Hi, next one for you. We overhaul train parts in our customers' depots and build our own equipment for it. I need a flat, battery-driven transfer AGV that takes heavy assemblies from station to station without rails or floor wires. We'd build 12 a year.

The crane sets down up to 12 t, resting on four flat pads under the assembly. They're 200 mm square, with never more than 3 t on one. They sit 2.3 m apart across the vehicle and anywhere from 3.3 to 3.9 m apart along it, and the vehicle has to set itself to that spacing under power. Equipment hangs up to 130 mm below the pads in the middle 1.9 m. Loads of up to 10 t can lie 150 mm off the centre line, and sometimes the crane lands a whole side first, so 6 t on one side alone. On other days it carries up to 2 t on fixtures on its deck and has to raise that by at least 80 mm. The fixtures take M10 screws at 100 mm pitch, in rows 450 and 690 mm apart. People stand on the deck.

Aisles are tight, so it must drive sideways and turn on the spot. Keep it under 2.8 m wide and 5.7 m long, the deck no higher than 800 mm, and under 6 t empty for the old cranes. It should do 15 m/min loaded, climb 2 % ramps and cope with slabs that leave one wheel 25 mm out of line. It stops within 10 mm at marked points, runs six hours at half load, then charges itself from our 48 V floor contacts, two poles 100 mm apart. People walk around it, so ISO 3691-4 applies. We cut, bend, weld, machine and paint in house, and have the usual outside firms for castings, forgings, gears, plastics, heat treatment and electronics.

## Design

## What the load asks

Twelve tonnes on four pads is 29.4 kN a pad. I budget 4.7 t for the empty vehicle. Adding up my estimates (frame 2,510, platform 550, arms 4 × 180, wheel beams 2 × 225, forks 4 × 170, electrics 260 kg) gives nearer 5.2 t. So I size wheels and lifting eyes at 5.2 t, and tipping at 4.7 t.

A wheel carries (12 + 5.2) / 4 = 4.3 t with a full, centred load. With 10 t lying 150 mm off centre it carries 2.5 + 0.63 + 1.3 = 4.4 t. I design for 45 kN under way. At a standstill, with 6 t on one side and just enough on the other to keep the far wheels down, a near wheel carries (5.2 + 6.1) / 2 = 5.7 t, without side push.

## Supports outside the body

The pads are wider apart than any sensible body. Cross beams on the deck would lie where the equipment hangs, so they would raise the pads by their own depth, and they would block the deck. Instead, four arms slide along the outside of the side walls and carry saddles at 938 mm, 238 above the 700 mm deck.

Each arm travels 70 mm in and 340 out, which sets the saddles from 3,190 to 4,010 mm apart. The wheels stand at 1,800 mm from the middle, so a saddle is never more than 205 mm from its axle lengthwise. The long frame then sees only 29.4 × 0.205 = 6 kN m from each arm, and the middle of the walls can be opened for the battery.

## Two rails and a screw for each arm

The saddle's middle is 237 mm outside the lower rail: 29.4 × 0.237 = 7 kN m of tilt. The lower rail stands on the sill and takes the weight. The upper one lies on the wall about 370 mm higher and takes the tilt as a pull of 19 kN. Each has two size 55 blocks of 148 kN static.

A load dragged over a saddle by the crane pushes with about 0.3 × 29.4 = 8.8 kN. The 40 × 10 ball screw gives 22 N m × 2π / 0.01 m = 13.8 kN before losses, rated 12 kN, and its 24 N m brake holds 15 kN. At 300 rpm the arm moves 50 mm/s. The carriage meets a steel pin at either end, 10 mm past the working stroke.

## Four driven, steered wheels

Mecanum wheels would go sideways without steering, but 45 kN would stand on one or two barrel rollers; a plain 180 mm tread spreads it over 164 mm. Two driven wheels with castors also lose. Rolling at 2 %, a 2 % ramp and 0.2 m/s² need about 3.4 kN each, 10 kN in all. Two wheels of 200 mm radius would need 1,000 N m apiece, and the wheel drive gives 770 continuously. Four give 4 × 750 / 0.2 = 15 kN, at 96°/s or 20 m/min.

Turning a standing wheel takes about 0.7 × 45 kN × 0.164 / 4 = 1.3 kN m. The gearmotor's 340 N m times 108/18 teeth is 2.0 kN m, rated 1.9. Steering reaches 110° either way; turning on the spot needs 72°.

Each fork has one 40 mm cheek on the motor side, so the wheel comes off the other way. The 1,190 mm track is as wide as the walls allow: the tread passes them by 18 mm level, and by about 8 with its beam fully rocked.

## Keeping four wheels down without tipping

A stiff frame would lift a wheel off a sunken slab. One freely rocking axle follows the floor, but leaves the roll to the other axle. With a load on one side only, the vehicle would tip at 2.35 × 595 / (1,152 − 297) = 1.6 t.

So both wheel beams rock on 80 mm shafts, each between two oil cylinders. A hose joins the front and rear cylinder of each side. Under way one beam can only rock against the other; at a standstill valves shut and both are rigid. A wheel 25 mm out of line needs about 6 mm at each wheel, and there are 17. With 5 t on one side each loaded lock carries 5 × 9.81 × 1.15 / (2 × 0.77) = 37 kN of its 68.

## Raising the deck's middle

Hydraulic cylinders would need a flow divider to stay level and would sink over time. Four self-locking screw jacks on connected shafts stay level by themselves. Platform and load are 2.55 t, or 25 kN, against 30 kN rated for the drive and 25 kN for each jack. One 1 kW servo raises it 100 mm at 6 mm/s. Four 60 mm posts take side loads.

The end ribs are 110 mm deep and the lift 105 to its hard stop, so no gap opens under the platform's ends. Safety edges guard the long sides.

## Plate, welded, then milled

At twelve a year no casting pattern pays off. The frame, platform, beams, forks and arms are cut from S355, mostly plate, and welded; the belly plate, doors and side covers are S235. Welding distorts, so rails, slewing rings, jacks and wheel drives sit on seats milled after welding. The rail seats, bearing pads and inner packers of the slides are milled in one clamping. Carriages are milled from solid, bearing housings from C45. Brackets and trays are laser-cut and folded.

Bought in are rails, ball screws, slewing rings, wheels, wheel drives, gearmotors, jacks, axle locks, battery and controls.

## Power, cables and safety

The battery holds 51.2 V × 450 Ah = 23 kWh. Six hours at an estimated 3.2 kW take 19.2 kWh, or 83 %. It feeds thirteen servo drives on one backplate. Cables run along both walls through grommets. Each traction cable rises on its steering axis into a slack loop that takes the turning. Hybrid cables carry power, brake and encoder together.

Four scanners look out at about 180 mm, below the top of a 200 mm test body lying on the floor. They, five stop buttons and a contact edge along each skirt remove torque and drop the contactors. From 15 m/min the wheel drives' brakes, 4 × 1,400 / 0.2 = 28 kN, stop 17.2 t in 19 mm, and 0.1 s before they close adds 25. The edge gives 50. From 20 m/min it would take 67, so the loaded vehicle must be held to 15. That limit isn't in the model yet: the drives have safe torque off but no safe speed monitoring, so a speed monitor has to be chosen. A floor-facing camera reads codes for the final stop.

## Building and servicing it

The frame is welded, relieved, milled, drilled and painted. Wheel beams come in from below with their forks, then the pivot shafts are pushed home. Lift gear goes in one unit at a time, then the backplate, battery drawer and platform, and after that the lift motor through its hatch. Slides, arms, controls and covers follow. The contact edges are drawn into their rails from the rear and glued at both ends, or they would creep out lengthwise.

The battery rolls out sideways. Front steering gearmotors come up through deck hatches, rear ones out through the bulkhead and a rear door. A wheel moves 140 mm sideways and drops out with the vehicle jacked up.

## Check against the brief

The model that follows doesn't have the feet, the guard rails, the speed monitor or a step-up charger yet. They hold up its release.

- **12 t, 3 t a pad:** wheels, rails and screws meet it by the sums above; the welded arms, beams and pivots are to be proved by an overload test.
- **Pad spacing:** met, 3.19 to 4.01 m along and 2.305 m across.
- **Hanging equipment:** met; 108 mm stays free above the deck, 18 over the lifting eyes.
- **10 t lying 150 mm off centre:** met, 4.4 t on a wheel rated 6.5 t.
- **6 t on one side alone:** missed. The far wheels lift at 4.7 × 595 / 557 = 5.0 t. The track can't grow inside the walls, so the crane must load the other side before that. A sounder warns at 25 kN m of roll, and travel is then barred. A warning won't hold it up: two feet a side must stand on the floor under the sills, 900 mm out, whenever the crane sets a load down or lifts it off. It then tips at 4.7 × 900 / (1,152 − 900) = 16.8 t. How the feet are lowered, and travel barred meanwhile, has to be worked out, and feet and sills have to be sized for up to (6 × 2,052 + 5.2 × 900) / 1,800 / 2 = 4.7 t a foot.
- **2 t raised 80 mm:** met, 100 mm.
- **Fixtures:** met. Four rows of M10 holes at 100 mm pitch run from 1,800 mm before the middle to 1,800 behind it, through decks, platform and hatches. The jack hatches reach 75 mm inboard of the outer rows, which keeps their screws 50 mm away; at 15 mm they would cost eight holes.
- **People on deck:** met for strength, with 10 mm deck and hatches: a person's 1 kN in the middle of the strip between the front hatches, 330 mm wide and 830 long between bulkheads, gives 1,000 × 830 / 4 / (330 × 10² / 6) = 38 MPa, against 355. But missed at the edge. The 700 mm drop there needs plug-in guard rails, taken off before the crane loads the pads. Their sockets have to be placed clear of the arms, the cables under the deck's edge and the platform's stroke, and sized for people leaning on the rails.
- **Sideways and on the spot:** met.
- **Size:** met; 2.53 m wide over the saddles, 5.12 m long over the scanner brackets, deck at 700 mm.
- **Under 6 t:** met by estimate as drawn, 4.7 to 5.2 t; the feet, guard rails and charger have to fit into the 0.8 t left. To be weighed. Three eyes at 45° take 2.45 t each of their 3.2.
- **15 m/min, 2 % ramp:** met; the drives reach 20 m/min with 15 kN, and the speed monitor is to hold the loaded vehicle to 15.
- **25 mm out of line:** met.
- **10 mm stop, six hours:** to be tested.
- **Floor charging:** missed until the supply's voltage is known. The plates fit the contacts' spacing, 100 mm apart and 40 mm above the floor, but the battery's 16 cells need about 16 × 3.5 = 56 V for a full charge. A steady 48 V can't give it, being under even 51.2: then a step-up charger must go between plates and battery, and its power, place and cooling have to be worked out. The buyer has to say how high the supply goes.
- **ISO 3691-4:** to be assessed. The scanners look over anything lower than 180 mm, so a contact edge runs along each skirt, 62 to 98 mm above the floor, and is wired into the stop circuit. Its stopping path is to be tested. The saddles reach 200 mm further out, and only the scanners guard them. The ends have no contact edge either, so something low ahead or behind goes unseen; whether saddles and ends need one has to be settled in the assessment.

design.py (build123d, millimetres) builds the pieces and their assembly, and ends with product, the parts list, where each made piece names the folder of its shop programs. Its other words: bodies: what moves as one, the first standing still; joins: how the copies of a body hold; joints: a tree, each at 0 in the pose drawn; stops: copies that meet at the end of a range; couples: gears, screws, belts and cables; followers: pushed along until they touch; rolls: how it runs on the floor; cables: drawn only; order: each copy with the way it comes from, and how far; show: about six seconds of the product at work; along: threaded on before the wire is fixed; carries: the load of its use; yearly: how many are made in a year; spec: the ratings, loads, sizes and flows of such a product; drives: what moves each axis; tools: tool points with their payload. Part 1 of 5:

FILE: design.py
"""12 t omnidirectional transfer AGV with four sliding support arms and a lifting platform.

x runs across, y lengthwise and z up. The control end is the front, at -y.
"""
import math
from functools import cache

from build123d import *


# ---------------------------------------------------------------- frame
LENGTH, WIDTH = 5000, 1700
DECK_TOP, DECK_T = 700, 10
DECK_Z = DECK_TOP - DECK_T
SKIRT_Z = 60  # floor clearance
SEAM_Y, SEAM_GAP = 1060, 4  # between the decks and the platform; it takes no fingertip
WALL_X, WALL_T = 845, 15
WALL_IN = WALL_X - WALL_T
END_Y, END_T = 2490, 6
END_IN = END_Y - END_T
LEDGE_X, LEDGE_Z, LEDGE_T = 975, 225, 15
SILL_TOP = LEDGE_Z - LEDGE_T
SKIRT_X, SKIRT_Y, SKIRT_T = 970, 2365, 8
SKIRT_IN = SKIRT_X - SKIRT_T
CORNER_L = 157  # the plate across each cut-back corner of the sill
EDGE_Z, EDGE_SCREWS, EDGE_PITCH = 80, 8, 660  # carrier rail of the contact edge
SIDE_COVER = (0, 382.5, 760, 295)  # y, z, length, height
SERVICE_COVER = (-655, 425, 200, 70)
COVER_T, COVER_GAP, STRIP_W, COVER_SCREW_IN = 5, 1.5, 24, 14
SIDE_COVER_ROWS, SERVICE_COVER_ROWS = (-120, 0, 120), (-18, 18)
DECK_HATCH = (430, 1802.5, 530, 495)  # x, y, width, length
JACK_HATCH = (442.5, 900, 345, 250)  # its screws stand clear of the outer row of fixture holes
MOTOR_HATCH = (145, -232.5, 290, 385)
HATCH_R, HATCH_SCREW_IN, HATCH_FRAME_T, HATCH_LAP = 30, 25, 8, 15
FIXTURE_X, DECK_FIXTURE_Y, PLATFORM_FIXTURE_Y = (225, 345), range(1100, 1801, 100), range(0, 1001, 100)
REAR_HOLES = ((135, 1435), (135, 2176))
EYE_X, EYE_Y = 690, 1345
EYE_BOSS_W, EYE_BOSS_H = 60, 30  # flat bar under the deck, welded to the bulkhead too
SILL_BOTTOM_T, SILL_RIB_T, SILL_RIB_Y = 6, 8, (280, 910, 1385, 1800, 2215)
SILL_WINDOWS = ((0, 450), (540, 410), (1195, 280), (1592, 315), (2008, 315))  # y and length
BULKHEAD_Y, BULKHEAD_T, BULKHEAD_Z = 415, 12, 90  # either side of a wheel beam
BULKHEAD_WINDOW = (465, 482, 470, 320)  # x, z, width, height; a rear steering gearmotor passes through it
WINDOW_LAP, WINDOW_COVER_T, WINDOW_SCREWS = 10, 1.5, (456, 306)
DUCT_X, DUCT_Z, DUCT_D = 772, 630, 90  # cable way along each side wall
MEMBER_Y, MEMBER_W, MEMBER_H, MEMBER_TOP = (280, 800, 1000), 50, 100, 235  # cross members
DECK_BEAM_Y, DECK_BEAM_W, TUBE_WALL = 1100, 60, 4
SEAT_T = 15  # seats of the lift and the backplate
SEAT_Z = MEMBER_TOP + SEAT_T
BELLY_T = 2
PAN_Z, PAN_T, PAN_W, PAN_H = 125, 3, 260, 40  # floor pan of each end bay
PAN_Y, PAN_SCREW_Z, PAN_SCREW_X = 2351, 102, (-750, -250, 250, 750)
SERVO_LEAD, INNER_LEAD, OUTER_LEAD, SCANNER_LEAD = (1040, 320), (1110, 392), (2462, 392), (2390, 145)  # y, z
LEAD_HOLE, LEAD_BORE, WIDE_HOLE, WIDE_BORE = 16, 10.5, 22, 16  # for a switch's lead; for a motor's or a scanner's
MAGNET_D, FINGER_X, FINGER_D = 12, -55, 22  # the isolator's cover comes off without a tool
AERIAL_PITCH, AERIAL_STUD = 80, 12  # on the left service cover

# ---------------------------------------------------------------- lifting platform
LIFT, OVERRUN = 100, 5  # working stroke, and on to the hard stop
PLATFORM_Y = SEAM_Y - SEAM_GAP / 2
LIP_Z, LIP_T, LIP_GAP, LUG_Y = 630, 20, 2, 800
SAFETY_EDGE_H, EDGE_LEAD_Y = 6, 980  # under each lip, with its lead through the apron
SAFETY_EDGE_Z = LIP_Z - SAFETY_EDGE_H
APRON_Z, APRON_T, APRON_LAP = 515, 3, 10  # shuts the slot under a raised lip
RIB_H, RIB_T, LONG_RIB_X = 110, 8, 660
END_RIB_Y = PLATFORM_Y - RIB_T / 2  # flush with the plate's edge, so the seam keeps its width over the whole stroke
CROSS_RIB_Y = (-END_RIB_Y, -750, -450, 50, 450, 750, END_RIB_Y)
PAD_T = 15
PAD_Z = DECK_Z - RIB_H - PAD_T
JACK_X, JACK_Y, POST_X, POST_D = 400, 900, 560, 60
POST_L = PAD_Z - MEMBER_TOP + LIFT + OVERRUN
WORM_OFFSET, WORM_H, JACK_LEAD, JACK_RATIO = 45, 65, 6, 6
JACK_FEET = [(x, y) for x in (-62, 92) for y in (-52, 52)]
JACK_HEAD_PCD, GUIDE_PCD, GEARBOX_FEET = 70, 112, 130
JACK_BASE_T, GUIDE_FLANGE_T, GEARBOX_BASE_T = 17, 18, 12
GUIDE_L, SLEEVE_D, SLEEVE_WALL = 100, 76.1, 5  # the platform comes down on a sleeve over each guide
SLEEVE_L = PAD_Z - SEAT_Z - GUIDE_L
STUB_D, STUB_KEY_TOP, STUB_END, HUB_GAP = 20, 12.5, 95, 60  # shaft ends of jacks and gearboxes
HUB_D, HUB_L, CAP_L, CAP_GAP, CAP_SEAT, CAP_SCREWS = 50, 55, 38, 1, 10, 34  # split hubs of the connecting shafts
LIFT_MOTOR_Y, READER_SCREWS = -200, 56
LINE_Y, LINE_Z = JACK_Y - WORM_OFFSET, SEAT_Z + WORM_H
DOG_T, DOG_W, DOG_Z, DOG_FOOT_H = 15, 25, 385, 15  # its foot travels between two switches and meets each head-on
LIFT_SWITCH_Y, LIFT_SWITCH_REACH, LIFT_SWITCH_TAIL = 72, 30, 20
DOWN_GAP, OVER_GAP = 3, 1  # left at the hard stops; with a range of 4 the switches trip at a lift of 1 and of 102
LIFT_SWITCHES = ((DOG_Z - DOWN_GAP - LIFT_SWITCH_REACH, 1),
                 (DOG_Z + DOG_FOOT_H + LIFT + OVERRUN + OVER_GAP + LIFT_SWITCH_REACH, -1))  # z of the bracket, and the way it looks

# ---------------------------------------------------------------- arm slides
ARM_Y, ARM_IN, ARM_OUT = 1665, 80, 350  # to the hard stops
ARM_OVERRUN = 10  # from each end of the working stroke to its hard stop; the limit switch trips 8 before that stop
UPPER_RAIL_Y, UPPER_RAIL_Z, LOWER_RAIL_Y, LOWER_RAIL_X = 1815, 625, 1785, 915
RAIL_L, RAIL_W, RAIL_H, RAIL_SINK = 1120, 53, 44, 20  # size 55 profile rail
RAIL_HOLES_OFF, RAIL_PITCH = 15, 120
RAIL_HOLES = [RAIL_HOLES_OFF + RAIL_PITCH * k for k in range(-4, 5)]
RAIL_SEAT_W, RAIL_SEAT_T, SHOULDER_W, SHOULDER_H = 54, 5, 6, 3  # strips that are milled on the welded frame
UPPER_RAIL_X, LOWER_RAIL_Z = WALL_X + RAIL_SEAT_T, LEDGE_Z + RAIL_SEAT_T
BLOCK_W, BLOCK_H, BLOCK_STEEL, BLOCK_CAP, BLOCK_L, BLOCK_HOLES, BLOCK_Y = 100, 80, 118, 16, 166, 75, 217
STOP_W, STOP_H, STOP_T = 85, 66, 25
STOP_AT = RAIL_L / 2 - 1 - STOP_T / 2  # they only keep the blocks on the rail: the carriage meets a stop pin 4 earlier
STOP_PIN_D, STOP_PIN_AT, INNER_PIN_L, OUTER_PIN_L = 16, (-43, -35), 30, 70  # x and z from the ball screw
POINT_D, POINT_DEEP, POINT_SCREW_L = 8.5, 5.5, 25  # a dog point keys each stop to its rail
SCREW_X, SCREW_Z, SCREW_D, SCREW_LEAD, JOURNAL_D = 920, 498, 40, 10, 30  # 40 x 10 ball screw
NUT_D, NUT_SEAT, NUT_PCD, NUT_FLANGE_T, NUT_ANGLES = 63, 90, 78, 14, (15, 45, 135, 165, 195, 225, 315, 345)
CARRIAGE_L, CARRIAGE_BACK, CARRIAGE_FACE, CARRIAGE_TOP = 600, 865, 975, 680
CARRIAGE_Z = LEDGE_Z + BLOCK_H
NOTCH_Z, NOTCH_Y, NOTCH_X = 572, 125, 900  # room for the upper rail and its blocks
FOOT_Z, FOOT_H, FOOT_Y, FOOT_DEEP, POCKET_R = 330, 56, 130, 40, 11  # pockets over the lower blocks' screws, with room for a ring spanner
HOLLOW_L, HOLLOW_R = 450, 16  # pockets in the carriage's back
HOLLOWS = ((478, 164, 923), (SCREW_Z, 48, 944))  # middle, height and floor of the wide one and the screw's channel
BLOCK_SCREW_SINK = 16
ARM_T, CHEEK_Y, ARM_FOOT_L, ARM_FOOT_X, ARM_FOOT_Z = 30, 68, 240, 890, 548
ARM_TOP_BOLT_X, ARM_TOP_BOLT_Y, ARM_FACE_BOLT_Y, ARM_FACE_BOLT_Z = 925, (-102, -34, 34, 102), 102, (578, 659)
SADDLE_TOP, SADDLE_X, SADDLE_L, SADDLE_W = 938, 1040, 225, 206
RISER_X, RISER_Z, SADDLE_SCREW_X = (1060, 1215), 855, (1098, 1178)  # a block between each cheek and the saddle
FLOAT_Y, FLOAT_L, FLOAT_BOLTS, FLOAT_SHOULDER = 2370, 32, 114, 66  # outer bearing housing
FIXED_Y, FIXED_L, FIXED_BOLTS, FIXED_SHOULDER = 1220, 60, (122, 32), 66  # inner bearing housing
HOUSING_X, BEARING_PAD_T, PAD_SCREW_UP = 865, 8, 85
THREAD_FROM, THREAD_TO = 1272, 2380  # shoulders of the ball screw
FIXED_OD, FIXED_W, FLOAT_OD, FLOAT_W = 62, 16, 72, 19  # bearings 7206 and 6306
BRACKET_W, BRACKET_L, BRACKET_BOLTS, BRACKET_GAP, REDUCER_FLANGE_T = 104, 80, 81, 0.5, 10
REDUCER_Y = FIXED_Y - BRACKET_L
REDUCER_PILOT, REDUCER_RECESS = 70, 7  # the reducer is centred in the bracket
COUPLING_ROOM_D, COUPLING_ROOM_L = 58, BRACKET_L - 5  # narrower than the bracket's spigot, so that the wall backs it
COUPLING_Y, COUPLING_L, COUPLING_SCREWS = 1180, 66, 40
REDUCER_KEY_TOP, SCREW_FLAT = 13.5, 11  # under the coupling's set screws
SWITCH_X, SWITCH_Z, SWITCH_REACH, SWITCH_GAP, SWITCH_BRACKET_T = 895, 392, 73, 2, 5
SWITCH_SCREWS = (20, 36)

# ---------------------------------------------------------------- wheel units
WHEEL_X, WHEEL_Y, WHEEL_D, WHEEL_W = 595, 1800, 400, 180  # the widest track that steers inside the walls
STEER = 110  # either way from straight ahead, where the traction motor points inboard
BEAM_Z, BEAM_T, BEAM_L, BEAM_W, WEB_Y, WEB_T = 490, 22, 1620, 440, 170, 15
BEAM_TOP = BEAM_Z + BEAM_T
PIVOT_Z, PIVOT_D, PIVOT_L, TUBE_D, TUBE_L = 580, 80, 920, 114, 780
BUSH_D, BUSH_L, BUSH_FLANGE = 95, 80, 5
BOSS_D, BOSS_L, BOSS_Y, BOSS_SCREW = 130, 60, 397.5, 45
PIVOT_SHIM = 2  # chosen at assembly to suit the weldment
BEAM_STOP_X, BEAM_STOP_T = 770, 20  # pads under the deck, over the ends of each beam
BEAM_STOP_Z = DECK_Z - BEAM_STOP_T
LOCK_D, LOCK_L, LOCK_FLANGE_T, LOCK_SCREWS, PLUNGER_D = 76, 135, 14, (86, 72), 50  # axle lock cylinder
LOCK_VALVE, LOCK_PORT, HOSE_D, HOSE_BEND, HOSE_X, HOSE_Z = 100, 70, 13, 75, 795, 555
LOCK_STROKE = BEAM_STOP_Z - LOCK_L - BEAM_TOP  # either way
ROCK = round(math.degrees(math.atan2(LOCK_STROKE, BEAM_STOP_X + LOCK_D / 2)), 2)
MODULE, RING_TEETH, PINION_TEETH = 4, 108, 18
GEAR_CENTRES = MODULE * (RING_TEETH + PINION_TEETH) / 2
RING_Z, RING_H, RING_BORE, RING_OUTER_PCD, RING_INNER_PCD, RING_SCREWS = 437, 45, 232, 382, 267, 10
RING_PILOT, RING_RECESS, RING_SPIGOT = 323, 2, 3  # the ring is centred in the beam, and the fork in the ring
PINION_Z, PINION_W, PINION_L, PINION_BORE = 442, 43, 60, 35
PINION_RECESS, PINION_WASHER = (50, 10), (46, 8)  # diameter and depth
STEER_MOTOR_ANGLE, STEER_MOTOR_BOLTS, STEER_PILOT, STEER_FLANGE_T = 20, 104, 90, 14
EAR_W, EAR_Y, EAR_SLOT = 170, 330, 82  # a rear gearmotor stands on an ear, and its pinion slides out through the slot
STEER_SWITCH_R, STEER_SWITCH_ANGLE = 241, 123  # either way from inboard; they trip at 111 degrees
STOP_LUG_R, STOP_LUG_W, STOP_LUG_T, STOP_ANGLE, SECTOR_R = 85, 60, 30, 115, 108
TONGUE_R, TONGUE_HALF = 256, 10  # on the fork, for the limit switches
FORK_TOP_R, FORK_TOP_T, DRAIN_PCD, DRAIN_D = 220, 22, 200, 9
CABLE_WAY_D, CABLE_SLOT, CABLE_NOTCH = 90, 44, 35  # in the beam, the fork's top and its cheek
FORK_T, FORK_X, FORK_W, FORK_NOSE = 40, 100, 330, 140  # one cheek carries the wheel drive, so the wheel comes off the other way
TIE_T, TIE_H, TIE_L, TIE_END_H = 20, 68, 230, 25
FORK_Z = RING_Z - FORK_TOP_T
FORK_OUT = FORK_X + FORK_T
DRIVE_FLANGE_D, DRIVE_FLANGE_T, DRIVE_PILOT, DRIVE_PCD, DRIVE_RECESS = 270, 26, 190, 230, 2  # the wheel drive's fixed flange
WHEEL_BORE, WHEEL_PCD, WHEEL_SCREWS, WHEEL_WEB, WHEEL_FLANGE_T = 200, 240, 8, 24, 24  # and its hub
TRACTION_PLUG = (250, 84)  # along the axle and above it

# ---------------------------------------------------------------- ends
POCKET_X, STOP_BUTTON_Z, BEACON_Z = 722, 453, 297
POCKET_W, POCKET_H, POCKET_DEEP, POCKET_T, POCKET_RIM, POCKET_SCREWS = 104, 94, 38, 2, 16, (122, 112)
DOOR_Z, DOOR_R, DOOR_GAP, HINGE_Z, HINGE_H, HINGE_HOLES, LOCK_IN = 372, 20, 2, 157, 6, (16, 18), 41
FRONT_DOOR, REAR_DOOR = (573, 144, 434), (293, 274, 452)  # hinge line, width and height of the opening
KEEPER_W, KEEPER_T, KEEPER_LAP = 30, 10, 14
CAM_REACH = KEEPER_T + 0.6  # of a lock's barrel behind its door, with room for paint
PANEL_W, PANEL_H, PANEL_Z, PANEL_T, BEZEL_W, LEAF_GAP = 790, 408, 331, 4, 17, 3
LEAF_W, LEAF_H = PANEL_W / 2 - BEZEL_W - LEAF_GAP, PANEL_H - 2 * (BEZEL_W + LEAF_GAP)
DEVICE_X, DEVICE_Z, DEVICE_HOLE, LEGEND_UP, SOCKET_SCREWS = (-300, -221, -142, -62), (373, 291), 22.3, 42, 32
SCREEN_X, SCREEN_Z, SCREEN_CUT, LATCH_X, LATCH_Z = 218, 335, (197, 141), 42, 327
STUD = 6
BEZEL_STUDS = [(x, z) for x in (-300, 0, 280) for z in (135.5, 526.5)]
LEAF_STUDS = [(x, z) for x in (-320, -40) for z in (159, 503)]
PIVOT_X, PIVOT_DEEP, PIVOT_SCREWS = 353, 14, (20, 13)  # concealed hinges of the screen door
SCANNER_OUT, SCANNER_Z, SCANNER_BRACKET_T, SCANNER_SCREWS = 105, 115, 5, 96
SCANNER_BOLTS, SCANNER_BOLT_Z, HOOD_SCREWS, HOOD_SCREW_OUT = 90, 182, 56, 30
HOOD_T, HOOD_BACK, HOOD_ROOF = 4, 52, 218

# ---------------------------------------------------------------- electrics
BATTERY_X, BATTERY_W, BATTERY_L, BATTERY_H = 515, 560, 650, 255  # three rows of prismatic cells
BATTERY_FACE = BATTERY_X + BATTERY_W / 2
BATTERY_POSTS, MAIN_FUSE_AT, PLUG_AT, PLUG_L = ((275, 447), (40, 413)), (150, 447), (-100, 430), 180  # y, z on that face
BATTERY_EYES = (400, 560)
TRAY_W, TRAY_L, TRAY_H, TRAY_T = 570, 660, 90, 4  # the battery's drawer
TRAY_X, TRAY_Z = BATTERY_FACE + TRAY_T - TRAY_W / 2, SEAT_Z - TRAY_T
RUNNER_X, RUNNER_Z, RUNNER_L, RUNNER_H, RUNNER_T = 495, 295, 660, 76, 19  # telescopic slides
RUNNER_SCREWS, TRAY_SCREWS, BATTERY_SCREWS, HANDLE_L = (-240, -80, 80, 240), (-210, -70, 70, 210), 500, 160
BATTERY_RAIL_T, FOOT_PLATE_T = 6, 5  # the second under each bought electrical unit
BACKPLATE_X, BACKPLATE_L, BACKPLATE_H, BACKPLATE_T, BACKPLATE_FOOT = -480, 1500, 300, 6, 440
DRIVE_PITCH, DRIVE_Z, DRIVE_SCREWS = 100, 455, 160
BACKPLATE_Y = -36
DRIVE_Y = [BACKPLATE_Y + DRIVE_PITCH * k for k in range(-7, 8) if k not in (1, 2)]  # the lift's switches and two fuses stand between
FUSE_Y, FUSE_STUDS = {"Control fuse": 130, "Charge fuse": 185}, 60  # behind the left side cover
BUSBAR_Z, BUSBAR_T, BUSBAR_SCREWS = 295, 24, (-660, -220, 220, 660)
GEAR_Z, GEAR_SCREWS = 400, 130  # switchgear on the backplate
GEAR_Y = {"Contactor": (-360, -190, 400, 290), "Precharge unit": (-70,), "Converter": (570,)}
UPPER_STUD_Z, LOWER_STUD_Z, COIL_ASIDE = GEAR_Z + 15, GEAR_Z - 15, 18  # a contactor's two main studs, and its coil's plug beside them
ISOLATOR_X, ISOLATOR_BRACKET_T = 735, 5  # behind the right service cover
DIN_Z, DIN_L, DIN_SCREWS = (215, 355), 400, 360
BOARD_X, BOARD_Z, BOARD_W, BOARD_H, BOARD_HOLES, STANDOFF_H = 160, 450, 100, 70, (90, 60), 10
BOARD_INLET_X, BOARD_OUTLET_X, BOARD_OUTLET_Y = -44, (-27, -9, 9, 27), -29  # its terminals
BUSBAR_FEEDS = (GEAR_Y["Contactor"][1], -10, GEAR_Y["Contactor"][3], *GEAR_Y["Converter"])  # plus, then three of minus
CHARGER_Z, CHARGER_SCREWS, CHARGER_STUDS = 40, (180, 60), 100  # the floor contacts pass under the skirts

WELD_PLAY = 0.4  # of tabs and bosses in their cut-outs
PITCH = {3: 0.5, 4: 0.7, 5: 0.8, 6: 1, 8: 1.25, 10: 1.5, 12: 1.75, 14: 2, 16: 2, 20: 2.5, 24: 3}
CLEARANCE = {3: 3.4, 4: 4.5, 5: 5.5, 6: 6.6, 8: 9, 10: 11, 12: 13.5, 14: 15.5, 16: 17.5, 20: 22, 24: 26}
ABOVE, BELOW = (Align.CENTER, Align.CENTER, Align.MIN), (Align.CENTER, Align.CENTER, Align.MAX)
X, Y, Z = Vector(1, 0, 0), Vector(0, 1, 0), Vector(0, 0, 1)
SIDES = (1, -1)


# ---------------------------------------------------------------- features
def frame(origin=(0, 0, 0), up=Z, along=None):
    """A place whose z points along `up` and whose x points along `along`."""
    if along is None:
        along = X if abs(up.X) < 0.5 else Z
    return Location(Plane(origin, x_dir=along, z_dir=up))


def grid(width, height, x=0, y=0):
    return [(x + i * width / 2, y + j * height / 2) for i in SIDES for j in SIDES]


def polar(radius, angle):
    return radius * math.cos(math.radians(angle)), radius * math.sin(math.radians(angle))


def circle_of(diameter, count, start=0):
    return [polar(diameter / 2, start + 360 * k / count) for k in range(count)]


def both(points):
    """The points and their mirror images about the first axis's zero."""
    return sorted({(s * u, v) for u, v in points for s in SIDES})


def holes(diameter, points):
    with Locations(*points):
        Circle(diameter / 2, mode=Mode.SUBTRACT)


def window(x, y, width, height, radius=0):
    with Locations((x, y)):
        if radius:
            RectangleRounded(width, height, radius, mode=Mode.SUBTRACT)
        else:
            Rectangle(width, height, mode=Mode.SUBTRACT)


def span(x0, x1, y0, y1, mode=Mode.ADD):
    with Locations(((x0 + x1) / 2, (y0 + y1) / 2)):
        Rectangle(abs(x1 - x0), abs(y1 - y0), mode=mode)


def outline(*points, mode=Mode.ADD):
    turning = sum(a[0] * b[1] - a[1] * b[0] for a, b in zip(points, points[1:] + points[:1]))
    Polygon(*(points if turning > 0 else points[::-1]), align=None, mode=mode)


def brick(x0, x1, y0, y1, z0, z1, mode=Mode.ADD):
    with Locations(((x0 + x1) / 2, (y0 + y1) / 2, (z0 + z1) / 2)):
        Box(abs(x1 - x0), abs(y1 - y0), abs(z1 - z0), mode=mode)


def rod(diameter, z0, z1, places=((0, 0),), mode=Mode.ADD):
    with Locations(*places), Locations((0, 0, (z0 + z1) / 2)):
        Cylinder(diameter / 2, abs(z1 - z0), mode=mode)


def bore(diameter, z0, z1, places=((0, 0),)):
    rod(diameter, z0, z1, places, Mode.SUBTRACT)


def turned(*profile):
    """A round body from its half section, given as (diameter, z) points."""
    with BuildPart() as body:
        with BuildSketch(Plane.XZ):
            outline(*[(d / 2, z) for d, z in profile])
        revolve(axis=Axis.Z)
    return body.part


def tapped(size, deep, places):
    """Blind tapped holes down from each place; the core hole runs on for three pitches."""
    core, drilled = size - PITCH[size], deep + 3 * PITCH[size]
    hole = turned((0, 0), (size, 0), (size, -deep), (core, -deep), (core, -drilled), (0, -drilled - 0.3 * core))
    with Locations(*places):
        add(hole, mode=Mode.SUBTRACT)


def countersunk(size, places):
    with Locations(*places):
        CounterSinkHole(CLEARANCE[size] / 2, 1.12 * size + 0.1, counter_sink_angle=90)


def bent(thickness, radius, *middle_line):
    """The section of a bent strip."""
    with BuildSketch() as section:
        with BuildLine():
            FilletPolyline(*middle_line, radius=radius + thickness / 2)
        trace(line_width=thickness)
    return section.sketch


def tray(length, width, deep, thickness):
    """A folded tray with relieved corners: its floor on z = 0, its walls rising to `deep`."""
    relief = 2.5 * thickness
    with BuildPart() as body:
        for plane, across, along in ((Plane.XZ, length, width), (Plane.YZ, width, length)):
            side = (across - thickness) / 2
            with BuildSketch(plane):
                add(bent(thickness, thickness, (-side, deep), (-side, thickness / 2), (side, thickness / 2), (side, deep)))
            extrude(amount=along / 2 - relief, both=True)
    return body.part


def gear_outline(teeth, backlash=0.2):
    """Involute teeth of 20 degrees, one of them centred on +x."""
    pitch = MODULE * teeth / 2
    base, tip, root = pitch * math.cos(math.radians(20)), pitch + MODULE, pitch - 1.25 * MODULE

    def half(radius):
        pressure = math.acos(min(1, base / radius))
        involute = math.tan(math.radians(20)) - math.radians(20) - math.tan(pressure) + pressure
        return math.degrees((math.pi * MODULE / 2 - backlash) / (2 * pitch) + involute)

    start = max(base, root)
    radii = [start + (tip - start) * share for share in (0, 0.08, 0.25, 0.5, 0.75, 1)]
    with BuildLine() as tooth:
        for side in SIDES:
            flank = [polar(r, side * half(r)) for r in radii]
            if start > root:
                Line(polar(root, side * half(start)), flank[0])
                Spline(*flank)
            else:
                ThreePointArc(flank[0], flank[3], flank[-1])
        ThreePointArc(polar(tip, -half(tip)), (tip, 0), polar(tip, half(tip)))
        ThreePointArc(polar(root, half(start)), polar(root, 180 / teeth), polar(root, 360 / teeth - half(start)))
    return Face(Wire([edge.rotate(Axis.Z, 360 * k / teeth) for k in range(teeth) for edge in tooth.edges()]))


FLOAT_POINTS = [(FLOAT_Y + FLOAT_L / 2, SCREW_Z + s * FLOAT_BOLTS / 2) for s in SIDES]
INNER_STOP_Y, OUTER_STOP_Y = ARM_Y - ARM_IN - CARRIAGE_L / 2, ARM_Y + ARM_OUT + CARRIAGE_L / 2
INNER_PIN_DEEP, OUTER_PIN_DEEP = FIXED_Y + FIXED_L + INNER_PIN_L - INNER_STOP_Y, OUTER_STOP_Y + OUTER_PIN_L - FLOAT_Y
STOP_PIN_POINTS = [(STOP_PIN_AT[0], s * STOP_PIN_AT[1]) for s in SIDES]  # one for either hand
FIXED_POINTS = grid(FIXED_BOLTS[1], FIXED_BOLTS[0], FIXED_Y + FIXED_L / 2, SCREW_Z)
INNER_SWITCH_Y, OUTER_SWITCH_Y = INNER_STOP_Y - SWITCH_GAP - SWITCH_REACH, OUTER_STOP_Y + SWITCH_GAP + SWITCH_REACH
SWITCH_POINTS = [(y, SWITCH_Z) for d in SWITCH_SCREWS for y in (OUTER_SWITCH_Y - d, INNER_SWITCH_Y + d)]


# ---------------------------------------------------------------- frame weldment
@cache
def make_side_wall():
    with BuildPart() as wall:
        with BuildSketch():
            span(-END_IN, END_IN, SKIRT_Z, DECK_Z)
            span(-SEAM_Y - SEAM_GAP / 2, SEAM_Y + SEAM_GAP / 2, SAFETY_EDGE_Z - LIP_GAP, DECK_Z, Mode.SUBTRACT)  # for the platform's lip
            window(*SIDE_COVER)
            window(*SERVICE_COVER)
            for y, length in both(SILL_WINDOWS):
                window(y, 140, length, 90, 40)  # into the sill
            holes(14, both([(UPPER_RAIL_Y + y, UPPER_RAIL_Z) for y in RAIL_HOLES]))
            holes(12, both(FLOAT_POINTS))
            holes(8, both([(FLOAT_POINTS[0][0], SCREW_Z + PAD_SCREW_UP)]))
            holes(10, both(FIXED_POINTS))
            holes(5, both(SWITCH_POINTS))
            holes(LEAD_HOLE, both((INNER_LEAD, OUTER_LEAD)))
            holes(WIDE_HOLE, both((SERVO_LEAD, SCANNER_LEAD)))
        extrude(amount=WALL_T / 2, both=True)
    return wall.part


@cache
def make_ledge():
    with BuildPart() as ledge:
        with BuildSketch():
            corner = ((END_Y, WALL_X), (END_Y, LEDGE_X - END_Y + SKIRT_Y), (SKIRT_Y, LEDGE_X))
            outline(*corner, *[(-y, x) for y, x in corner[::-1]])
            holes(14, both([(LOWER_RAIL_Y - y, LOWER_RAIL_X) for y in RAIL_HOLES]))
        extrude(amount=LEDGE_T / 2, both=True)
    return ledge.part


@cache
def make_rail_seat():
    """Its origin lies under the middle of the rail's holes, and the rail butts against its shoulder."""
    end, edge = RAIL_L / 2 + RAIL_HOLES_OFF, RAIL_W / 2
    with BuildPart() as seat:
        brick(-end, end, edge - RAIL_SEAT_W, edge + SHOULDER_W, 0, RAIL_SEAT_T + SHOULDER_H)
        brick(-end, end, edge - RAIL_SEAT_W, edge, RAIL_SEAT_T, RAIL_SEAT_T + SHOULDER_H, Mode.SUBTRACT)
        bore(CLEARANCE[14], 0, RAIL_SEAT_T, [(x - RAIL_HOLES_OFF, 0) for x in RAIL_HOLES])
    return seat.part


@cache
def make_skirt():
    with BuildPart() as skirt:
        with BuildSketch():
            span(-SKIRT_Y, SKIRT_Y, SKIRT_Z, SILL_TOP)
            with Locations((0, EDGE_Z)), GridLocations(EDGE_PITCH, 0, EDGE_SCREWS, 1):
                Circle(5 / 2, mode=Mode.SUBTRACT)
        extrude(amount=SKIRT_T / 2, both=True)
    return skirt.part


@cache
def make_sill_bottom():
    short = SKIRT_Y - 1.5 * SKIRT_T
    long = short + SKIRT_IN - WALL_X
    with BuildPart() as bottom:
        with BuildSketch():
            outline((-long, WALL_X), (long, WALL_X), (short, SKIRT_IN), (-short, SKIRT_IN))
        extrude(amount=SILL_BOTTOM_T / 2, both=True)
    return bottom.part


@cache
def make_sill_rib():
    with BuildPart() as rib:
        with BuildSketch() as section:
            span(WALL_X, SKIRT_IN, SKIRT_Z + SILL_BOTTOM_T, SILL_TOP)
            chamfer(section.vertices(), 14)  # clears the long welds
        extrude(amount=SILL_RIB_T / 2, both=True)
    return rib.part


@cache
def make_corner_plate():
    with BuildPart() as plate:
        with BuildSketch():
            span(-CORNER_L / 2, CORNER_L / 2, SKIRT_Z, SILL_TOP)
            holes(8, both([(SCANNER_BOLTS / 2, SCANNER_BOLT_Z)]))
            holes(WIDE_HOLE, [(0, SCANNER_LEAD[1])])
        extrude(amount=-SKIRT_T)
    return plate.part


@cache
def make_bulkhead():
    with BuildPart() as bulkhead:
        with BuildSketch():
            span(-WALL_IN, WALL_IN, BULKHEAD_Z, DECK_Z)
            for side in SIDES:
                window(side * BULKHEAD_WINDOW[0], *BULKHEAD_WINDOW[1:], 60)
            holes(5, both(grid(*WINDOW_SCREWS, *BULKHEAD_WINDOW[:2])))
            holes(BOSS_D + WELD_PLAY, [(0, PIVOT_Z)])
            holes(DUCT_D, both([(DUCT_X, DUCT_Z)]))
            holes(6, [(x, PAN_SCREW_Z) for x in PAN_SCREW_X])
            holes(5, both([(DIN_SCREWS / 2, z) for z in DIN_Z]))
            holes(3, grid(*BOARD_HOLES, BOARD_X, BOARD_Z))
        extrude(amount=BULKHEAD_T / 2, both=True)
    return bulkhead.part


@cache
def make_window_cover():
    with BuildPart() as cover:  # keeps what the wheels throw off the electrics, and hands off the gears
        with BuildSketch():
            RectangleRounded(BULKHEAD_WINDOW[2] + 2 * WINDOW_LAP, BULKHEAD_WINDOW[3] + 2 * WINDOW_LAP, 15)
            holes(CLEARANCE[5], grid(*WINDOW_SCREWS))
        extrude(amount=WINDOW_COVER_T)
    return cover.part


@cache
def make_pivot_boss():
    with BuildPart() as boss:
        add(turned((PIVOT_D + 2, 0), (BOSS_D - 2, 0), (BOSS_D, 1), (BOSS_D, BOSS_L - 1), (BOSS_D - 2, BOSS_L),
                   (PIVOT_D + 2, BOSS_L), (PIVOT_D, BOSS_L - 1), (PIVOT_D, 1)))
        bore(12, 0, BOSS_D, [frame((0, 0, BOSS_SCREW), X)])
    return boss.part


@cache
def make_beam_stop():
    with BuildPart() as stop:
        with BuildSketch():
            span(BEAM_STOP_X - 52, WALL_IN, -70, 70)
            holes(10, grid(*LOCK_SCREWS[::-1], BEAM_STOP_X))
        extrude(amount=BEAM_STOP_T / 2, both=True)
    return stop.part


def box_section(width, height):
    with BuildPart() as tube:
        with BuildSketch(Plane.YZ):
            RectangleRounded(width, height, 2 * TUBE_WALL)
            RectangleRounded(width - 2 * TUBE_WALL, height - 2 * TUBE_WALL, TUBE_WALL, mode=Mode.SUBTRACT)
        extrude(amount=WALL_IN, both=True)
        bore(8, -height, 0, both([(WALL_IN - 60, 0)]))  # vents
    return tube.part


@cache
def make_cross_member():
    return box_section(MEMBER_W, MEMBER_H)


@cache
def make_deck_beam():
    return box_section(DECK_BEAM_W, DECK_BEAM_W)


@cache
def make_belly_plate():
    with BuildPart() as plate:
        with BuildSketch():
            Rectangle(2 * WALL_IN - 20, 2 * MEMBER_Y[-1])
            holes(120, grid(2 * POST_X, 2 * JACK_Y) + [(0, 0)])  # for the posts and the code reader
            holes(12, [(s * (WALL_IN - 60), t * y) for s in SIDES for t in SIDES for y in MEMBER_Y[:2]])
        extrude(amount=-BELLY_T)
    return plate.part


@cache
def make_jack_seat():
    with BuildPart() as seat:
        with BuildSketch():
            span(JACK_X - 80, POST_X + 80, MEMBER_Y[1] - 15, MEMBER_Y[2] + 10)
            holes(POST_D + 4, [(JACK_X, JACK_Y), (POST_X, JACK_Y)])
            holes(12, [(JACK_X + y, JACK_Y - x) for x, y in JACK_FEET])
            holes(10, [(POST_X + x, JACK_Y + y) for x, y in circle_of(GUIDE_PCD, 4)])
        extrude(amount=SEAT_T / 2, both=True)
    return seat.part


@cache
def make_gearbox_seat():
    with BuildPart() as seat:
        with BuildSketch():
            span(-85, 85, LINE_Y - 85, MEMBER_Y[2] + 10)
            holes(10, grid(GEARBOX_FEET, GEARBOX_FEET, 0, LINE_Y))
        extrude(amount=SEAT_T / 2, both=True)
    return seat.part


@cache
def make_motor_seat():
    with BuildPart() as seat:
        with BuildSketch():
            Rectangle(170, 2 * MEMBER_Y[0] + 20)
            window(0, 160, 100, 160, 30)
            holes(10, grid(GEARBOX_FEET, GEARBOX_FEET, 0, LIFT_MOTOR_Y))
            holes(CLEARANCE[5], both([(READER_SCREWS / 2, 0)]))
        extrude(amount=SEAT_T / 2, both=True)
    return seat.part


@cache
def make_battery_rail():
    t, inside = BATTERY_RAIL_T, TRAY_L / 2 + RUNNER_T
    with BuildPart() as rail:
        with BuildSketch(Plane.YZ):
            add(bent(t, 10, (MEMBER_Y[0] - 15, MEMBER_TOP + t / 2), (inside + t / 2, MEMBER_TOP + t / 2), (inside + t / 2, RUNNER_Z + RUNNER_H / 2)))
        extrude(amount=RUNNER_L / 2, both=True)
        bore(CLEARANCE[6], inside, inside + t, [frame((x, 0, RUNNER_Z), Y) for x in RUNNER_SCREWS])
    return rail.part


@cache
def make_backplate_seat():
    with BuildPart() as seat:
        with BuildSketch():
            span(BACKPLATE_FOOT - 20, -BACKPLATE_X, -16, 16)
            holes(10, [(BACKPLATE_FOOT, 0)])
        extrude(amount=SEAT_T / 2, both=True)
    return seat.part


def cover_strip(height, rows):
    with BuildPart() as strip:
        with BuildSketch():
            span(0, STRIP_W, -height / 2, height / 2)
            holes(5, [(COVER_SCREW_IN, z) for z in rows])
        extrude(amount=(WALL_T - COVER_T) / 2, both=True)
    return strip.part


@cache
def make_side_cover_strip():
    return cover_strip(SIDE_COVER[3] - 1, SIDE_COVER_ROWS)


@cache
def make_service_cover_strip():
    with BuildPart() as strip:
        add(cover_strip(SERVICE_COVER[3] - 1, SERVICE_COVER_ROWS))
        bore(MAGNET_D + 0.2, -WALL_T, WALL_T, [(STRIP_W / 2, 0)])
    return strip.part


def wall_cover_screws(cover, rows):
    return both([(cover[2] / 2 - COVER_SCREW_IN, z) for z in rows])


def wall_cover(cover, rows):
    with BuildPart() as plate:
        with BuildSketch():
            RectangleRounded(cover[2] - 2 * COVER_GAP, cover[3] - 2 * COVER_GAP, 3)
        extrude(amount=-COVER_T)
        if rows:
            countersunk(5, wall_cover_screws(cover, rows))
    return plate.part


@cache
def make_side_cover():
    return wall_cover(SIDE_COVER, SIDE_COVER_ROWS)


@cache
def make_service_cover():
    with BuildPart() as cover:
        add(wall_cover(SERVICE_COVER, SERVICE_COVER_ROWS))
        bore(AERIAL_STUD + 0.5, -COVER_T, 0, both([(AERIAL_PITCH / 2, 0)]))
    return cover.part


@cache
def make_isolator_cover():
    with BuildPart() as cover:
        add(wall_cover(SERVICE_COVER, ()))
        bore(FINGER_D, -COVER_T, 0, [(FINGER_X, 0)])
    return cover.part


EDGE_HALF = [(18, 0), (18, 14), (7, 14), (7, 12), (16, 12), (16, 2)]  # C rail 36 x 14
EDGE_SECTION = EDGE_HALF + [(-u, v) for u, v in EDGE_HALF[::-1]]


@cache
def make_edge_rail():
    with BuildPart() as rail:
        with BuildSketch(Plane.YZ):
            outline(*EDGE_SECTION)
        extrude(amount=SKIRT_Y, both=True)
        with GridLocations(EDGE_PITCH, 0, EDGE_SCREWS, 1):
            Hole(CLEARANCE[5] / 2)
    return rail.part


@cache
def make_contact_edge():
    half = ((16, 5), (16, 12), (7, 12), (7, 14), (18, 14), (18, 86), (10, 94))  # its foot lies over the rail's screws
    with BuildPart() as edge:
        with BuildSketch(Plane.YZ):
            outline(*half, *[(-u, v) for u, v in half[::-1]])
            window(0, 54, 28, 68, 8)
        extrude(amount=SKIRT_Y, both=True)
    return edge.part


# ---------------------------------------------------------------- decks and hatches
def in_hatch(hatch, x, y):
    return abs(x - hatch[0]) < hatch[2] / 2 and abs(y - hatch[1]) < hatch[3] / 2


def hatch_screws(hatch):
    return grid(hatch[2] - 2 * HATCH_SCREW_IN, hatch[3] - 2 * HATCH_SCREW_IN)


DECK_FIXTURES = [(x, y) for x in FIXTURE_X for y in DECK_FIXTURE_Y]
PLATFORM_FIXTURES = both([(x, s * y) for x in FIXTURE_X for y in PLATFORM_FIXTURE_Y for s in SIDES])


@cache
def make_front_deck():
    with BuildPart() as deck:
        with BuildSketch():
            span(-WIDTH / 2, WIDTH / 2, SEAM_Y + SEAM_GAP / 2, LENGTH / 2)
            for side in SIDES:
                window(side * DECK_HATCH[0], *DECK_HATCH[1:], HATCH_R)
            holes(10, both([p for p in DECK_FIXTURES if not in_hatch(DECK_HATCH, *p)]))
            holes(CLEARANCE[24], both([(EYE_X, EYE_Y)]))
        extrude(amount=-DECK_T)
    return deck.part


@cache
def make_rear_deck():
    with BuildPart() as deck:
        with BuildSketch():
            span(-WIDTH / 2, WIDTH / 2, SEAM_Y + SEAM_GAP / 2, LENGTH / 2)
            holes(10, both(DECK_FIXTURES))
            holes(16, both(REAR_HOLES))
            holes(CLEARANCE[24], both([(EYE_X, EYE_Y)]))
        extrude(amount=-DECK_T)
    return deck.part


@cache
def make_eye_boss():
    with BuildPart() as boss:
        Box(2 * (WHEEL_Y - BULKHEAD_Y - BULKHEAD_T / 2 - EYE_Y), EYE_BOSS_W, EYE_BOSS_H, align=BELOW)
        bore(24, -EYE_BOSS_H, 0)
    return boss.part


def hatch_frame(hatch):
    width, length = hatch[2:]
    with BuildPart() as ring:
        with BuildSketch():
            RectangleRounded(width + 2 * HATCH_LAP, length + 2 * HATCH_LAP, HATCH_R)
            with BuildSketch(mode=Mode.SUBTRACT) as opening:
                Rectangle(width - 2 * HATCH_LAP, length - 2 * HATCH_LAP)
                chamfer(opening.vertices(), 50)
            holes(8, hatch_screws(hatch))
        extrude(amount=-HATCH_FRAME_T)
    return ring.part


def hatch_cover(hatch, fixtures):
    with BuildPart() as cover:
        with BuildSketch():
            RectangleRounded(hatch[2] - 2 * COVER_GAP, hatch[3] - 2 * COVER_GAP, HATCH_R - COVER_GAP)
            holes(10, [(0, 0), *[(x - hatch[0], y - hatch[1]) for x, y in fixtures]])  # the middle one takes a lifting eye
        extrude(amount=-DECK_T)
        countersunk(8, hatch_screws(hatch))
    return cover.part


@cache
def make_deck_hatch_frame():
    return hatch_frame(DECK_HATCH)


@cache
def make_jack_hatch_frame():
    return hatch_frame(JACK_HATCH)


@cache
def make_motor_hatch_frame():
    return hatch_frame(MOTOR_HATCH)


@cache
def make_left_deck_hatch():
    return hatch_cover(DECK_HATCH, [p for p in DECK_FIXTURES if in_hatch(DECK_HATCH, *p)])


@cache
def make_right_deck_hatch():
    with BuildPart() as cover:
        add(mirror(make_left_deck_hatch(), about=Plane.YZ, mode=Mode.PRIVATE))
    return cover.part


@cache
def make_jack_hatch():
    return hatch_cover(JACK_HATCH, [p for p in PLATFORM_FIXTURES if in_hatch(JACK_HATCH, *p)])


@cache
def make_motor_hatch():
    return hatch_cover(MOTOR_HATCH, [p for p in PLATFORM_FIXTURES if in_hatch(MOTOR_HATCH, *p)])


# ---------------------------------------------------------------- lifting platform
@cache
def make_platform_plate():
    fixtures = [(x, y) for x, y in PLATFORM_FIXTURES
                if not in_hatch(JACK_HATCH, abs(x), abs(y)) and not in_hatch(MOTOR_HATCH, x, y)]
    with BuildPart() as plate:
        with BuildSketch():
            Rectangle(WIDTH, 2 * PLATFORM_Y)
            for x, y in grid(2 * JACK_HATCH[0], 2 * JACK_HATCH[1]):
                window(x, y, *JACK_HATCH[2:], HATCH_R)
            window(*MOTOR_HATCH, HATCH_R)
            holes(10, fixtures)
        extrude(amount=-DECK_T)
    return plate.part


@cache
def make_cross_rib():
    with BuildPart() as rib:
        with BuildSketch():
            span(LIP_T - WALL_X, WALL_X - LIP_T, -RIB_H, 0)
            for side in SIDES:
                window(side * LONG_RIB_X, -RIB_H, RIB_T + WELD_PLAY, RIB_H)  # half lap
                span(side * (WALL_X - LIP_T - APRON_T), side * WALL_X, -RIB_H, LIP_Z + APRON_LAP - DECK_Z, Mode.SUBTRACT)
        extrude(amount=RIB_T / 2, both=True)
    return rib.part


@cache
def make_long_rib():
    with BuildPart() as rib:
        with BuildSketch():
            span(-PLATFORM_Y, PLATFORM_Y, -RIB_H, 0)
            for y in CROSS_RIB_Y:
                window(y, 0, RIB_T + WELD_PLAY, RIB_H)  # half lap
        extrude(amount=RIB_T / 2, both=True)
    return rib.part


@cache
def make_platform_lip():
    with BuildPart() as lip:
        Box(2 * PLATFORM_Y, LIP_T, DECK_Z - LIP_Z, align=BELOW)
    return lip.part


@cache
def make_platform_apron():
    with BuildPart() as apron:
        with BuildSketch():
            span(-PLATFORM_Y, PLATFORM_Y, APRON_Z, LIP_Z + APRON_LAP)
            holes(6, [(-EDGE_LEAD_Y, SAFETY_EDGE_Z + SAFETY_EDGE_H / 2)])
        extrude(amount=APRON_T / 2, both=True)
    return apron.part


@cache
def make_platform_lug():
    with BuildPart() as lug:
        with BuildSketch() as ear:
            span(0, 50, -28, 28)
            fillet(ear.vertices().group_by(Axis.X)[-1], 24)
            holes(22, [(25, 0)])
        extrude(amount=DECK_T / 2, both=True)
    return lug.part


@cache
def make_jack_pad():
    with BuildPart() as pad:
        with BuildSketch():
            span(JACK_X - 55, POST_X + 45, CROSS_RIB_Y[-2] - 12, PLATFORM_Y)
            holes(CLEARANCE[20], [(POST_X, JACK_Y)])
            holes(CLEARANCE[10], [(JACK_X + x, JACK_Y + y) for x, y in circle_of(JACK_HEAD_PCD, 4, 45)])
        extrude(amount=PAD_T / 2, both=True)
    return pad.part


@cache
def make_lift_dog():
    rib = CROSS_RIB_Y[3] - RIB_T / 2
    with BuildPart() as dog:
        with BuildSketch():
            span(rib - DOG_W, rib, DOG_Z, DECK_Z - RIB_H / 2)
            span(rib, LIFT_SWITCH_Y + 14, DOG_Z, DOG_Z + DOG_FOOT_H)
        extrude(amount=DOG_T / 2, both=True)
    return dog.part


@cache
def make_guide_post():
    with BuildPart() as post:
        add(turned((0, 0), (POST_D - 3.04, 0), (POST_D - 0.04, 1.5), (POST_D - 0.04, POST_L - 1.5), (POST_D - 3.04, POST_L), (0, POST_L)))
        tapped(20, 35, [frame((0, 0, POST_L)), frame(up=-Z)])
    return post.part


@cache
def make_stop_sleeve():
    with BuildPart() as sleeve:
        with BuildSketch(Plane.YZ):
            Circle(SLEEVE_D / 2)
            holes(SLEEVE_D - 2 * SLEEVE_WALL, [(0, 0)])
        extrude(amount=SLEEVE_L)
    return sleeve.part


@cache
def make_stop_washer():
    with BuildPart() as washer:
        with BuildSketch():
            Circle(45)
            holes(CLEARANCE[20], [(0, 0)])
        extrude(amount=-DECK_T)
    return washer.part


# ---------------------------------------------------------------- arm slide
def rail_section(play=0.0):
    wide, waist = RAIL_W / 2 + play, RAIL_W / 2 - 6 + play
    half = ((wide, -play), (wide, 14 + play), (waist, 20 + play), (waist, 28 - play), (wide, 34 - play), (wide, 39 + play),
            (wide - 5, RAIL_H + play))
    return *half, *[(-u, v) for u, v in half[::-1]]


@cache
def make_rail_stop():
    with BuildPart() as stop:
        with BuildSketch() as clamp:
            span(-STOP_W / 2, STOP_W / 2, 9, STOP_H)
            fillet(clamp.vertices(), 3)
            outline(*rail_section(0.4), mode=Mode.SUBTRACT)
        extrude(amount=STOP_T / 2, both=True)
        bore(12, RAIL_H, STOP_H, [frame(up=Y)])
    return stop.part


UPPER_BLOCK_POINTS = [p for s in SIDES for p in grid(BLOCK_HOLES, BLOCK_HOLES, s * BLOCK_Y, UPPER_RAIL_Z)]  # y, z

LOWER_BLOCK_POINTS = [p for s in SIDES for p in grid(BLOCK_HOLES, BLOCK_HOLES, LOWER_RAIL_X, s * BLOCK_Y)]  # x, y
ARM_FACE_POINTS = both([(ARM_FACE_BOLT_Y, z) for z in ARM_FACE_BOLT_Z])
SADDLE_POINTS = [(x, s * CHEEK_Y) for x in SADDLE_SCREW_X for s in SIDES]
NUT_POINTS = [polar(NUT_PCD / 2, angle) for angle in NUT_ANGLES]


@cache
def make_carriage():
    end = CARRIAGE_L / 2
    with BuildPart() as carriage:
        brick(CARRIAGE_BACK, CARRIAGE_FACE, -end, end, CARRIAGE_Z, CARRIAGE_TOP)
        brick(CARRIAGE_BACK, NOTCH_X, -end, end, NOTCH_Z, CARRIAGE_TOP, Mode.SUBTRACT)
        brick(CARRIAGE_BACK, LOWER_RAIL_X + BLOCK_W / 2, -end, end, CARRIAGE_Z, LOWER_RAIL_Z + BLOCK_H, Mode.SUBTRACT)  # a lip locates the lower blocks
        with BuildSketch(Plane.YZ.offset(UPPER_RAIL_X + BLOCK_H)):  # seats of the upper blocks
            with Locations(*both([(NOTCH_Y + end / 2, NOTCH_Z + end / 2)])):
                RectangleRounded(end, end, POCKET_R)
        extrude(amount=-BLOCK_H, mode=Mode.SUBTRACT)
        for x, way in ((CARRIAGE_FACE, -1), (CARRIAGE_BACK, 1)):
            with BuildSketch(Plane.YZ.offset(x)):
                with Locations(*both([(FOOT_Y + end / 2, FOOT_Z + FOOT_H / 2)])):
                    RectangleRounded(end, FOOT_H, POCKET_R)
            extrude(amount=way * FOOT_DEEP, mode=Mode.SUBTRACT)
        for z, high, floor in HOLLOWS:
            with BuildSketch(Plane.YZ.offset(floor)):
                with Locations((0, z)):
                    RectangleRounded(HOLLOW_L, high, HOLLOW_R)
            extrude(amount=CARRIAGE_BACK - floor, mode=Mode.SUBTRACT)
        for side in SIDES:  # either end takes the nut, so one carriage serves both hands
            face = frame((SCREW_X, side * end, SCREW_Z), side * Y, Z)
            bore(NUT_D, -NUT_SEAT, 0, [face])
            tapped(8, 20, [face * Pos(point) for point in NUT_POINTS])
        faces = [frame((CARRIAGE_FACE, y, z), X) for y, z in UPPER_BLOCK_POINTS]
        bore(20, -BLOCK_SCREW_SINK, 0, faces)
        bore(CLEARANCE[12], -BLOCK_H, 0, faces)
        bore(CLEARANCE[12], CARRIAGE_Z, FOOT_Z, LOWER_BLOCK_POINTS)
        tapped(16, 24, [frame((CARRIAGE_FACE, y, z), X) for y, z in ARM_FACE_POINTS])
        tapped(16, 24, [(ARM_TOP_BOLT_X, y, CARRIAGE_TOP) for y in ARM_TOP_BOLT_Y])
        tapped(12, 20, [(CARRIAGE_FACE - 25, side * BLOCK_Y, CARRIAGE_TOP) for side in SIDES])  # for lifting eyes
    return carriage.part


@cache
def make_arm_cheek():
    foot_x, foot_z = CARRIAGE_FACE + ARM_T, CARRIAGE_TOP + ARM_T
    with BuildPart() as cheek:
        with BuildSketch():
            outline((RISER_X[0], RISER_Z), (905, foot_z + 4), (905, foot_z), (foot_x, foot_z), (foot_x, ARM_FOOT_Z),
                    (1045, ARM_FOOT_Z), (RISER_X[1], 700), (RISER_X[1], RISER_Z))
            holes(12, ((1052, 818), (1050, 744), (968, 742)))
        extrude(amount=ARM_T / 2, both=True)
    return cheek.part


@cache
def make_arm_riser():
    with BuildPart() as riser:
        with BuildSketch():
            span(*RISER_X, RISER_Z, SADDLE_TOP - ARM_T)
        extrude(amount=ARM_T / 2, both=True)
        tapped(10, 24, [frame((x, SADDLE_TOP - ARM_T, 0), Y) for x in SADDLE_SCREW_X])
    return riser.part


@cache
def make_saddle():
    with BuildPart() as saddle:
        with BuildSketch():
            span(SADDLE_X, SADDLE_X + SADDLE_L, -SADDLE_W / 2, SADDLE_W / 2)
            span(SADDLE_X + 25, SADDLE_X + SADDLE_L, ARM_T / 2 - CHEEK_Y, CHEEK_Y - ARM_T / 2, Mode.SUBTRACT)
        extrude(amount=-ARM_T)
        countersunk(10, SADDLE_POINTS)
    return saddle.part


@cache
def make_arm_top_plate():
    with BuildPart() as plate:
        with BuildSketch():
            span(ARM_FOOT_X, CARRIAGE_FACE, -ARM_FOOT_L / 2, ARM_FOOT_L / 2)
            holes(CLEARANCE[16], [(ARM_TOP_BOLT_X, y) for y in ARM_TOP_BOLT_Y])
        extrude(amount=ARM_T)
    return plate.part


@cache
def make_arm_face_plate():
    with BuildPart() as plate:
        with BuildSketch():
            span(-ARM_FOOT_L / 2, ARM_FOOT_L / 2, ARM_FOOT_Z, CARRIAGE_TOP + ARM_T)
            holes(CLEARANCE[16], ARM_FACE_POINTS)
        extrude(amount=ARM_T / 2, both=True)
    return plate.part


@cache
def make_bearing_pad():
    with BuildPart() as pad:
        with BuildSketch():
            with Locations((4, 0)):
                RectangleRounded(188, 76, 15)
            holes(CLEARANCE[12], both([(FLOAT_BOLTS / 2, 0)]))
        extrude(amount=BEARING_PAD_T)
        countersunk(8, [(PAD_SCREW_UP, 0, BEARING_PAD_T)])
    return pad.part


@cache
def make_outer_packer():
    with BuildPart() as packer:
        with BuildSketch():
            Rectangle(146, FLOAT_L + 10)
            holes(CLEARANCE[12], both([(FLOAT_BOLTS / 2, 0)]))
        extrude(amount=HOUSING_X - WALL_X - BEARING_PAD_T)
    return packer.part


@cache
def make_inner_packer():
    with BuildPart() as packer:
        with BuildSketch():
            Rectangle(156, FIXED_L)
            holes(CLEARANCE[10], grid(*FIXED_BOLTS))
        extrude(amount=HOUSING_X - WALL_X)
    return packer.part


@cache
def make_outer_housing():
    base = HOUSING_X - SCREW_X
    with BuildPart() as housing:
        with BuildSketch():
            span(base, base + FLOAT_SHOULDER, -70, 70)
            span(base, base + 100, -46, 46)
        extrude(amount=FLOAT_L)
        add(turned((0, 0), (FLOAT_OD, 0), (FLOAT_OD, FLOAT_L - 0.5), (FLOAT_OD + 1, FLOAT_L), (0, FLOAT_L)), mode=Mode.SUBTRACT)
        bore(CLEARANCE[12], base, 0 - base, [frame((0, s * FLOAT_BOLTS / 2, FLOAT_L / 2), X) for s in SIDES])
        bore(STOP_PIN_D, 0, OUTER_PIN_DEEP, STOP_PIN_POINTS)
    return housing.part


@cache
def make_inner_housing():
    base, seat = HOUSING_X - SCREW_X, THREAD_FROM - FIXED_Y
    feet = [frame((0, y, z), X) for y, z in grid(*FIXED_BOLTS, 0, FIXED_L / 2)]
    with BuildPart() as housing:
        brick(base, BRACKET_W / 2, -75, 75, 0, FIXED_L)
        add(turned((0, 0), (FIXED_OD + 1, 0), (FIXED_OD, 0.5), (FIXED_OD, seat), (FIXED_OD - 9, seat), (FIXED_OD - 9, FIXED_L),
                   (0, FIXED_L)), mode=Mode.SUBTRACT)
        tapped(8, 22, [frame((x, y, 0), -Z) for x, y in grid(BRACKET_BOLTS, BRACKET_BOLTS)])
        bore(CLEARANCE[10], base, BRACKET_W, feet)
        bore(18, base + FIXED_SHOULDER, BRACKET_W, feet)
        bore(STOP_PIN_D, FIXED_L - INNER_PIN_DEEP, FIXED_L, STOP_PIN_POINTS)
    return housing.part


@cache
def make_motor_bracket():
    spigot = THREAD_FROM - 2 * FIXED_W - REDUCER_Y  # its end clamps the bearings' outer rings
    with BuildPart() as bracket:
        Box(BRACKET_W, BRACKET_W, BRACKET_L - BRACKET_GAP, align=ABOVE)
        chamfer(bracket.edges().filter_by(Axis.Z), 4)
        rod(FIXED_OD - 0.04, 0, spigot)
        add(turned((0, 0), (REDUCER_PILOT + 1, 0), (REDUCER_PILOT, 0.5), (REDUCER_PILOT, REDUCER_RECESS), (COUPLING_ROOM_D, REDUCER_RECESS),
                   (COUPLING_ROOM_D, COUPLING_ROOM_L), (FIXED_OD - 9, COUPLING_ROOM_L), (FIXED_OD - 9, spigot), (0, spigot)),
            mode=Mode.SUBTRACT)
        bore(CLEARANCE[8], 0, BRACKET_L, grid(BRACKET_BOLTS, BRACKET_BOLTS))
        bore(14, 0, BRACKET_W, [frame((0, 0, COUPLING_Y - REDUCER_Y + s * COUPLING_SCREWS / 2), X) for s in SIDES])  # key holes
    return bracket.part


@cache
def make_switch_bracket():
    t, out = SWITCH_BRACKET_T, SWITCH_X - WALL_X
    with BuildPart() as bracket:
        with BuildSketch(Plane.XZ):
            add(bent(t, t, (t / 2, out + 14), (t / 2, t / 2), (SWITCH_SCREWS[1] + 9, t / 2)))
        extrude(amount=14, both=True)
        bore(CLEARANCE[5], 0, t, [(x, 0) for x in SWITCH_SCREWS])
        bore(12, 0, t, [frame((0, 0, out), X)])  # M12 x 1
    return bracket.part


# ---------------------------------------------------------------- wheel beam and fork
STEER_SWITCHES = [polar(STEER_SWITCH_R, 180 + s * STEER_SWITCH_ANGLE) for s in SIDES]
RING_OUTER_POINTS, RING_INNER_POINTS = circle_of(RING_OUTER_PCD, RING_SCREWS), circle_of(RING_INNER_PCD, RING_SCREWS, 180 / RING_SCREWS)
DRIVE_FLANGE_POINTS, WHEEL_POINTS = (circle_of(pcd, WHEEL_SCREWS, 180 / WHEEL_SCREWS) for pcd in (DRIVE_PCD, WHEEL_PCD))
CHEEK_HOLES = both([(FORK_W / 2 - 50, FORK_Z - WHEEL_D / 2 - 30), (CABLE_SLOT, FORK_Z - WHEEL_D / 2 - 55)])  # for cable ties


def on_both_wheels(points):
    return [(s * (WHEEL_X + x), s * y) for x, y in points for s in SIDES]


# the front gearmotors lie between the webs, under the deck's hatches; the rear ones behind the beam, facing the bulkhead's windows
FRONT_PINIONS, REAR_PINIONS = on_both_wheels([(-GEAR_CENTRES, 0)]), both([(WHEEL_X, GEAR_CENTRES)])
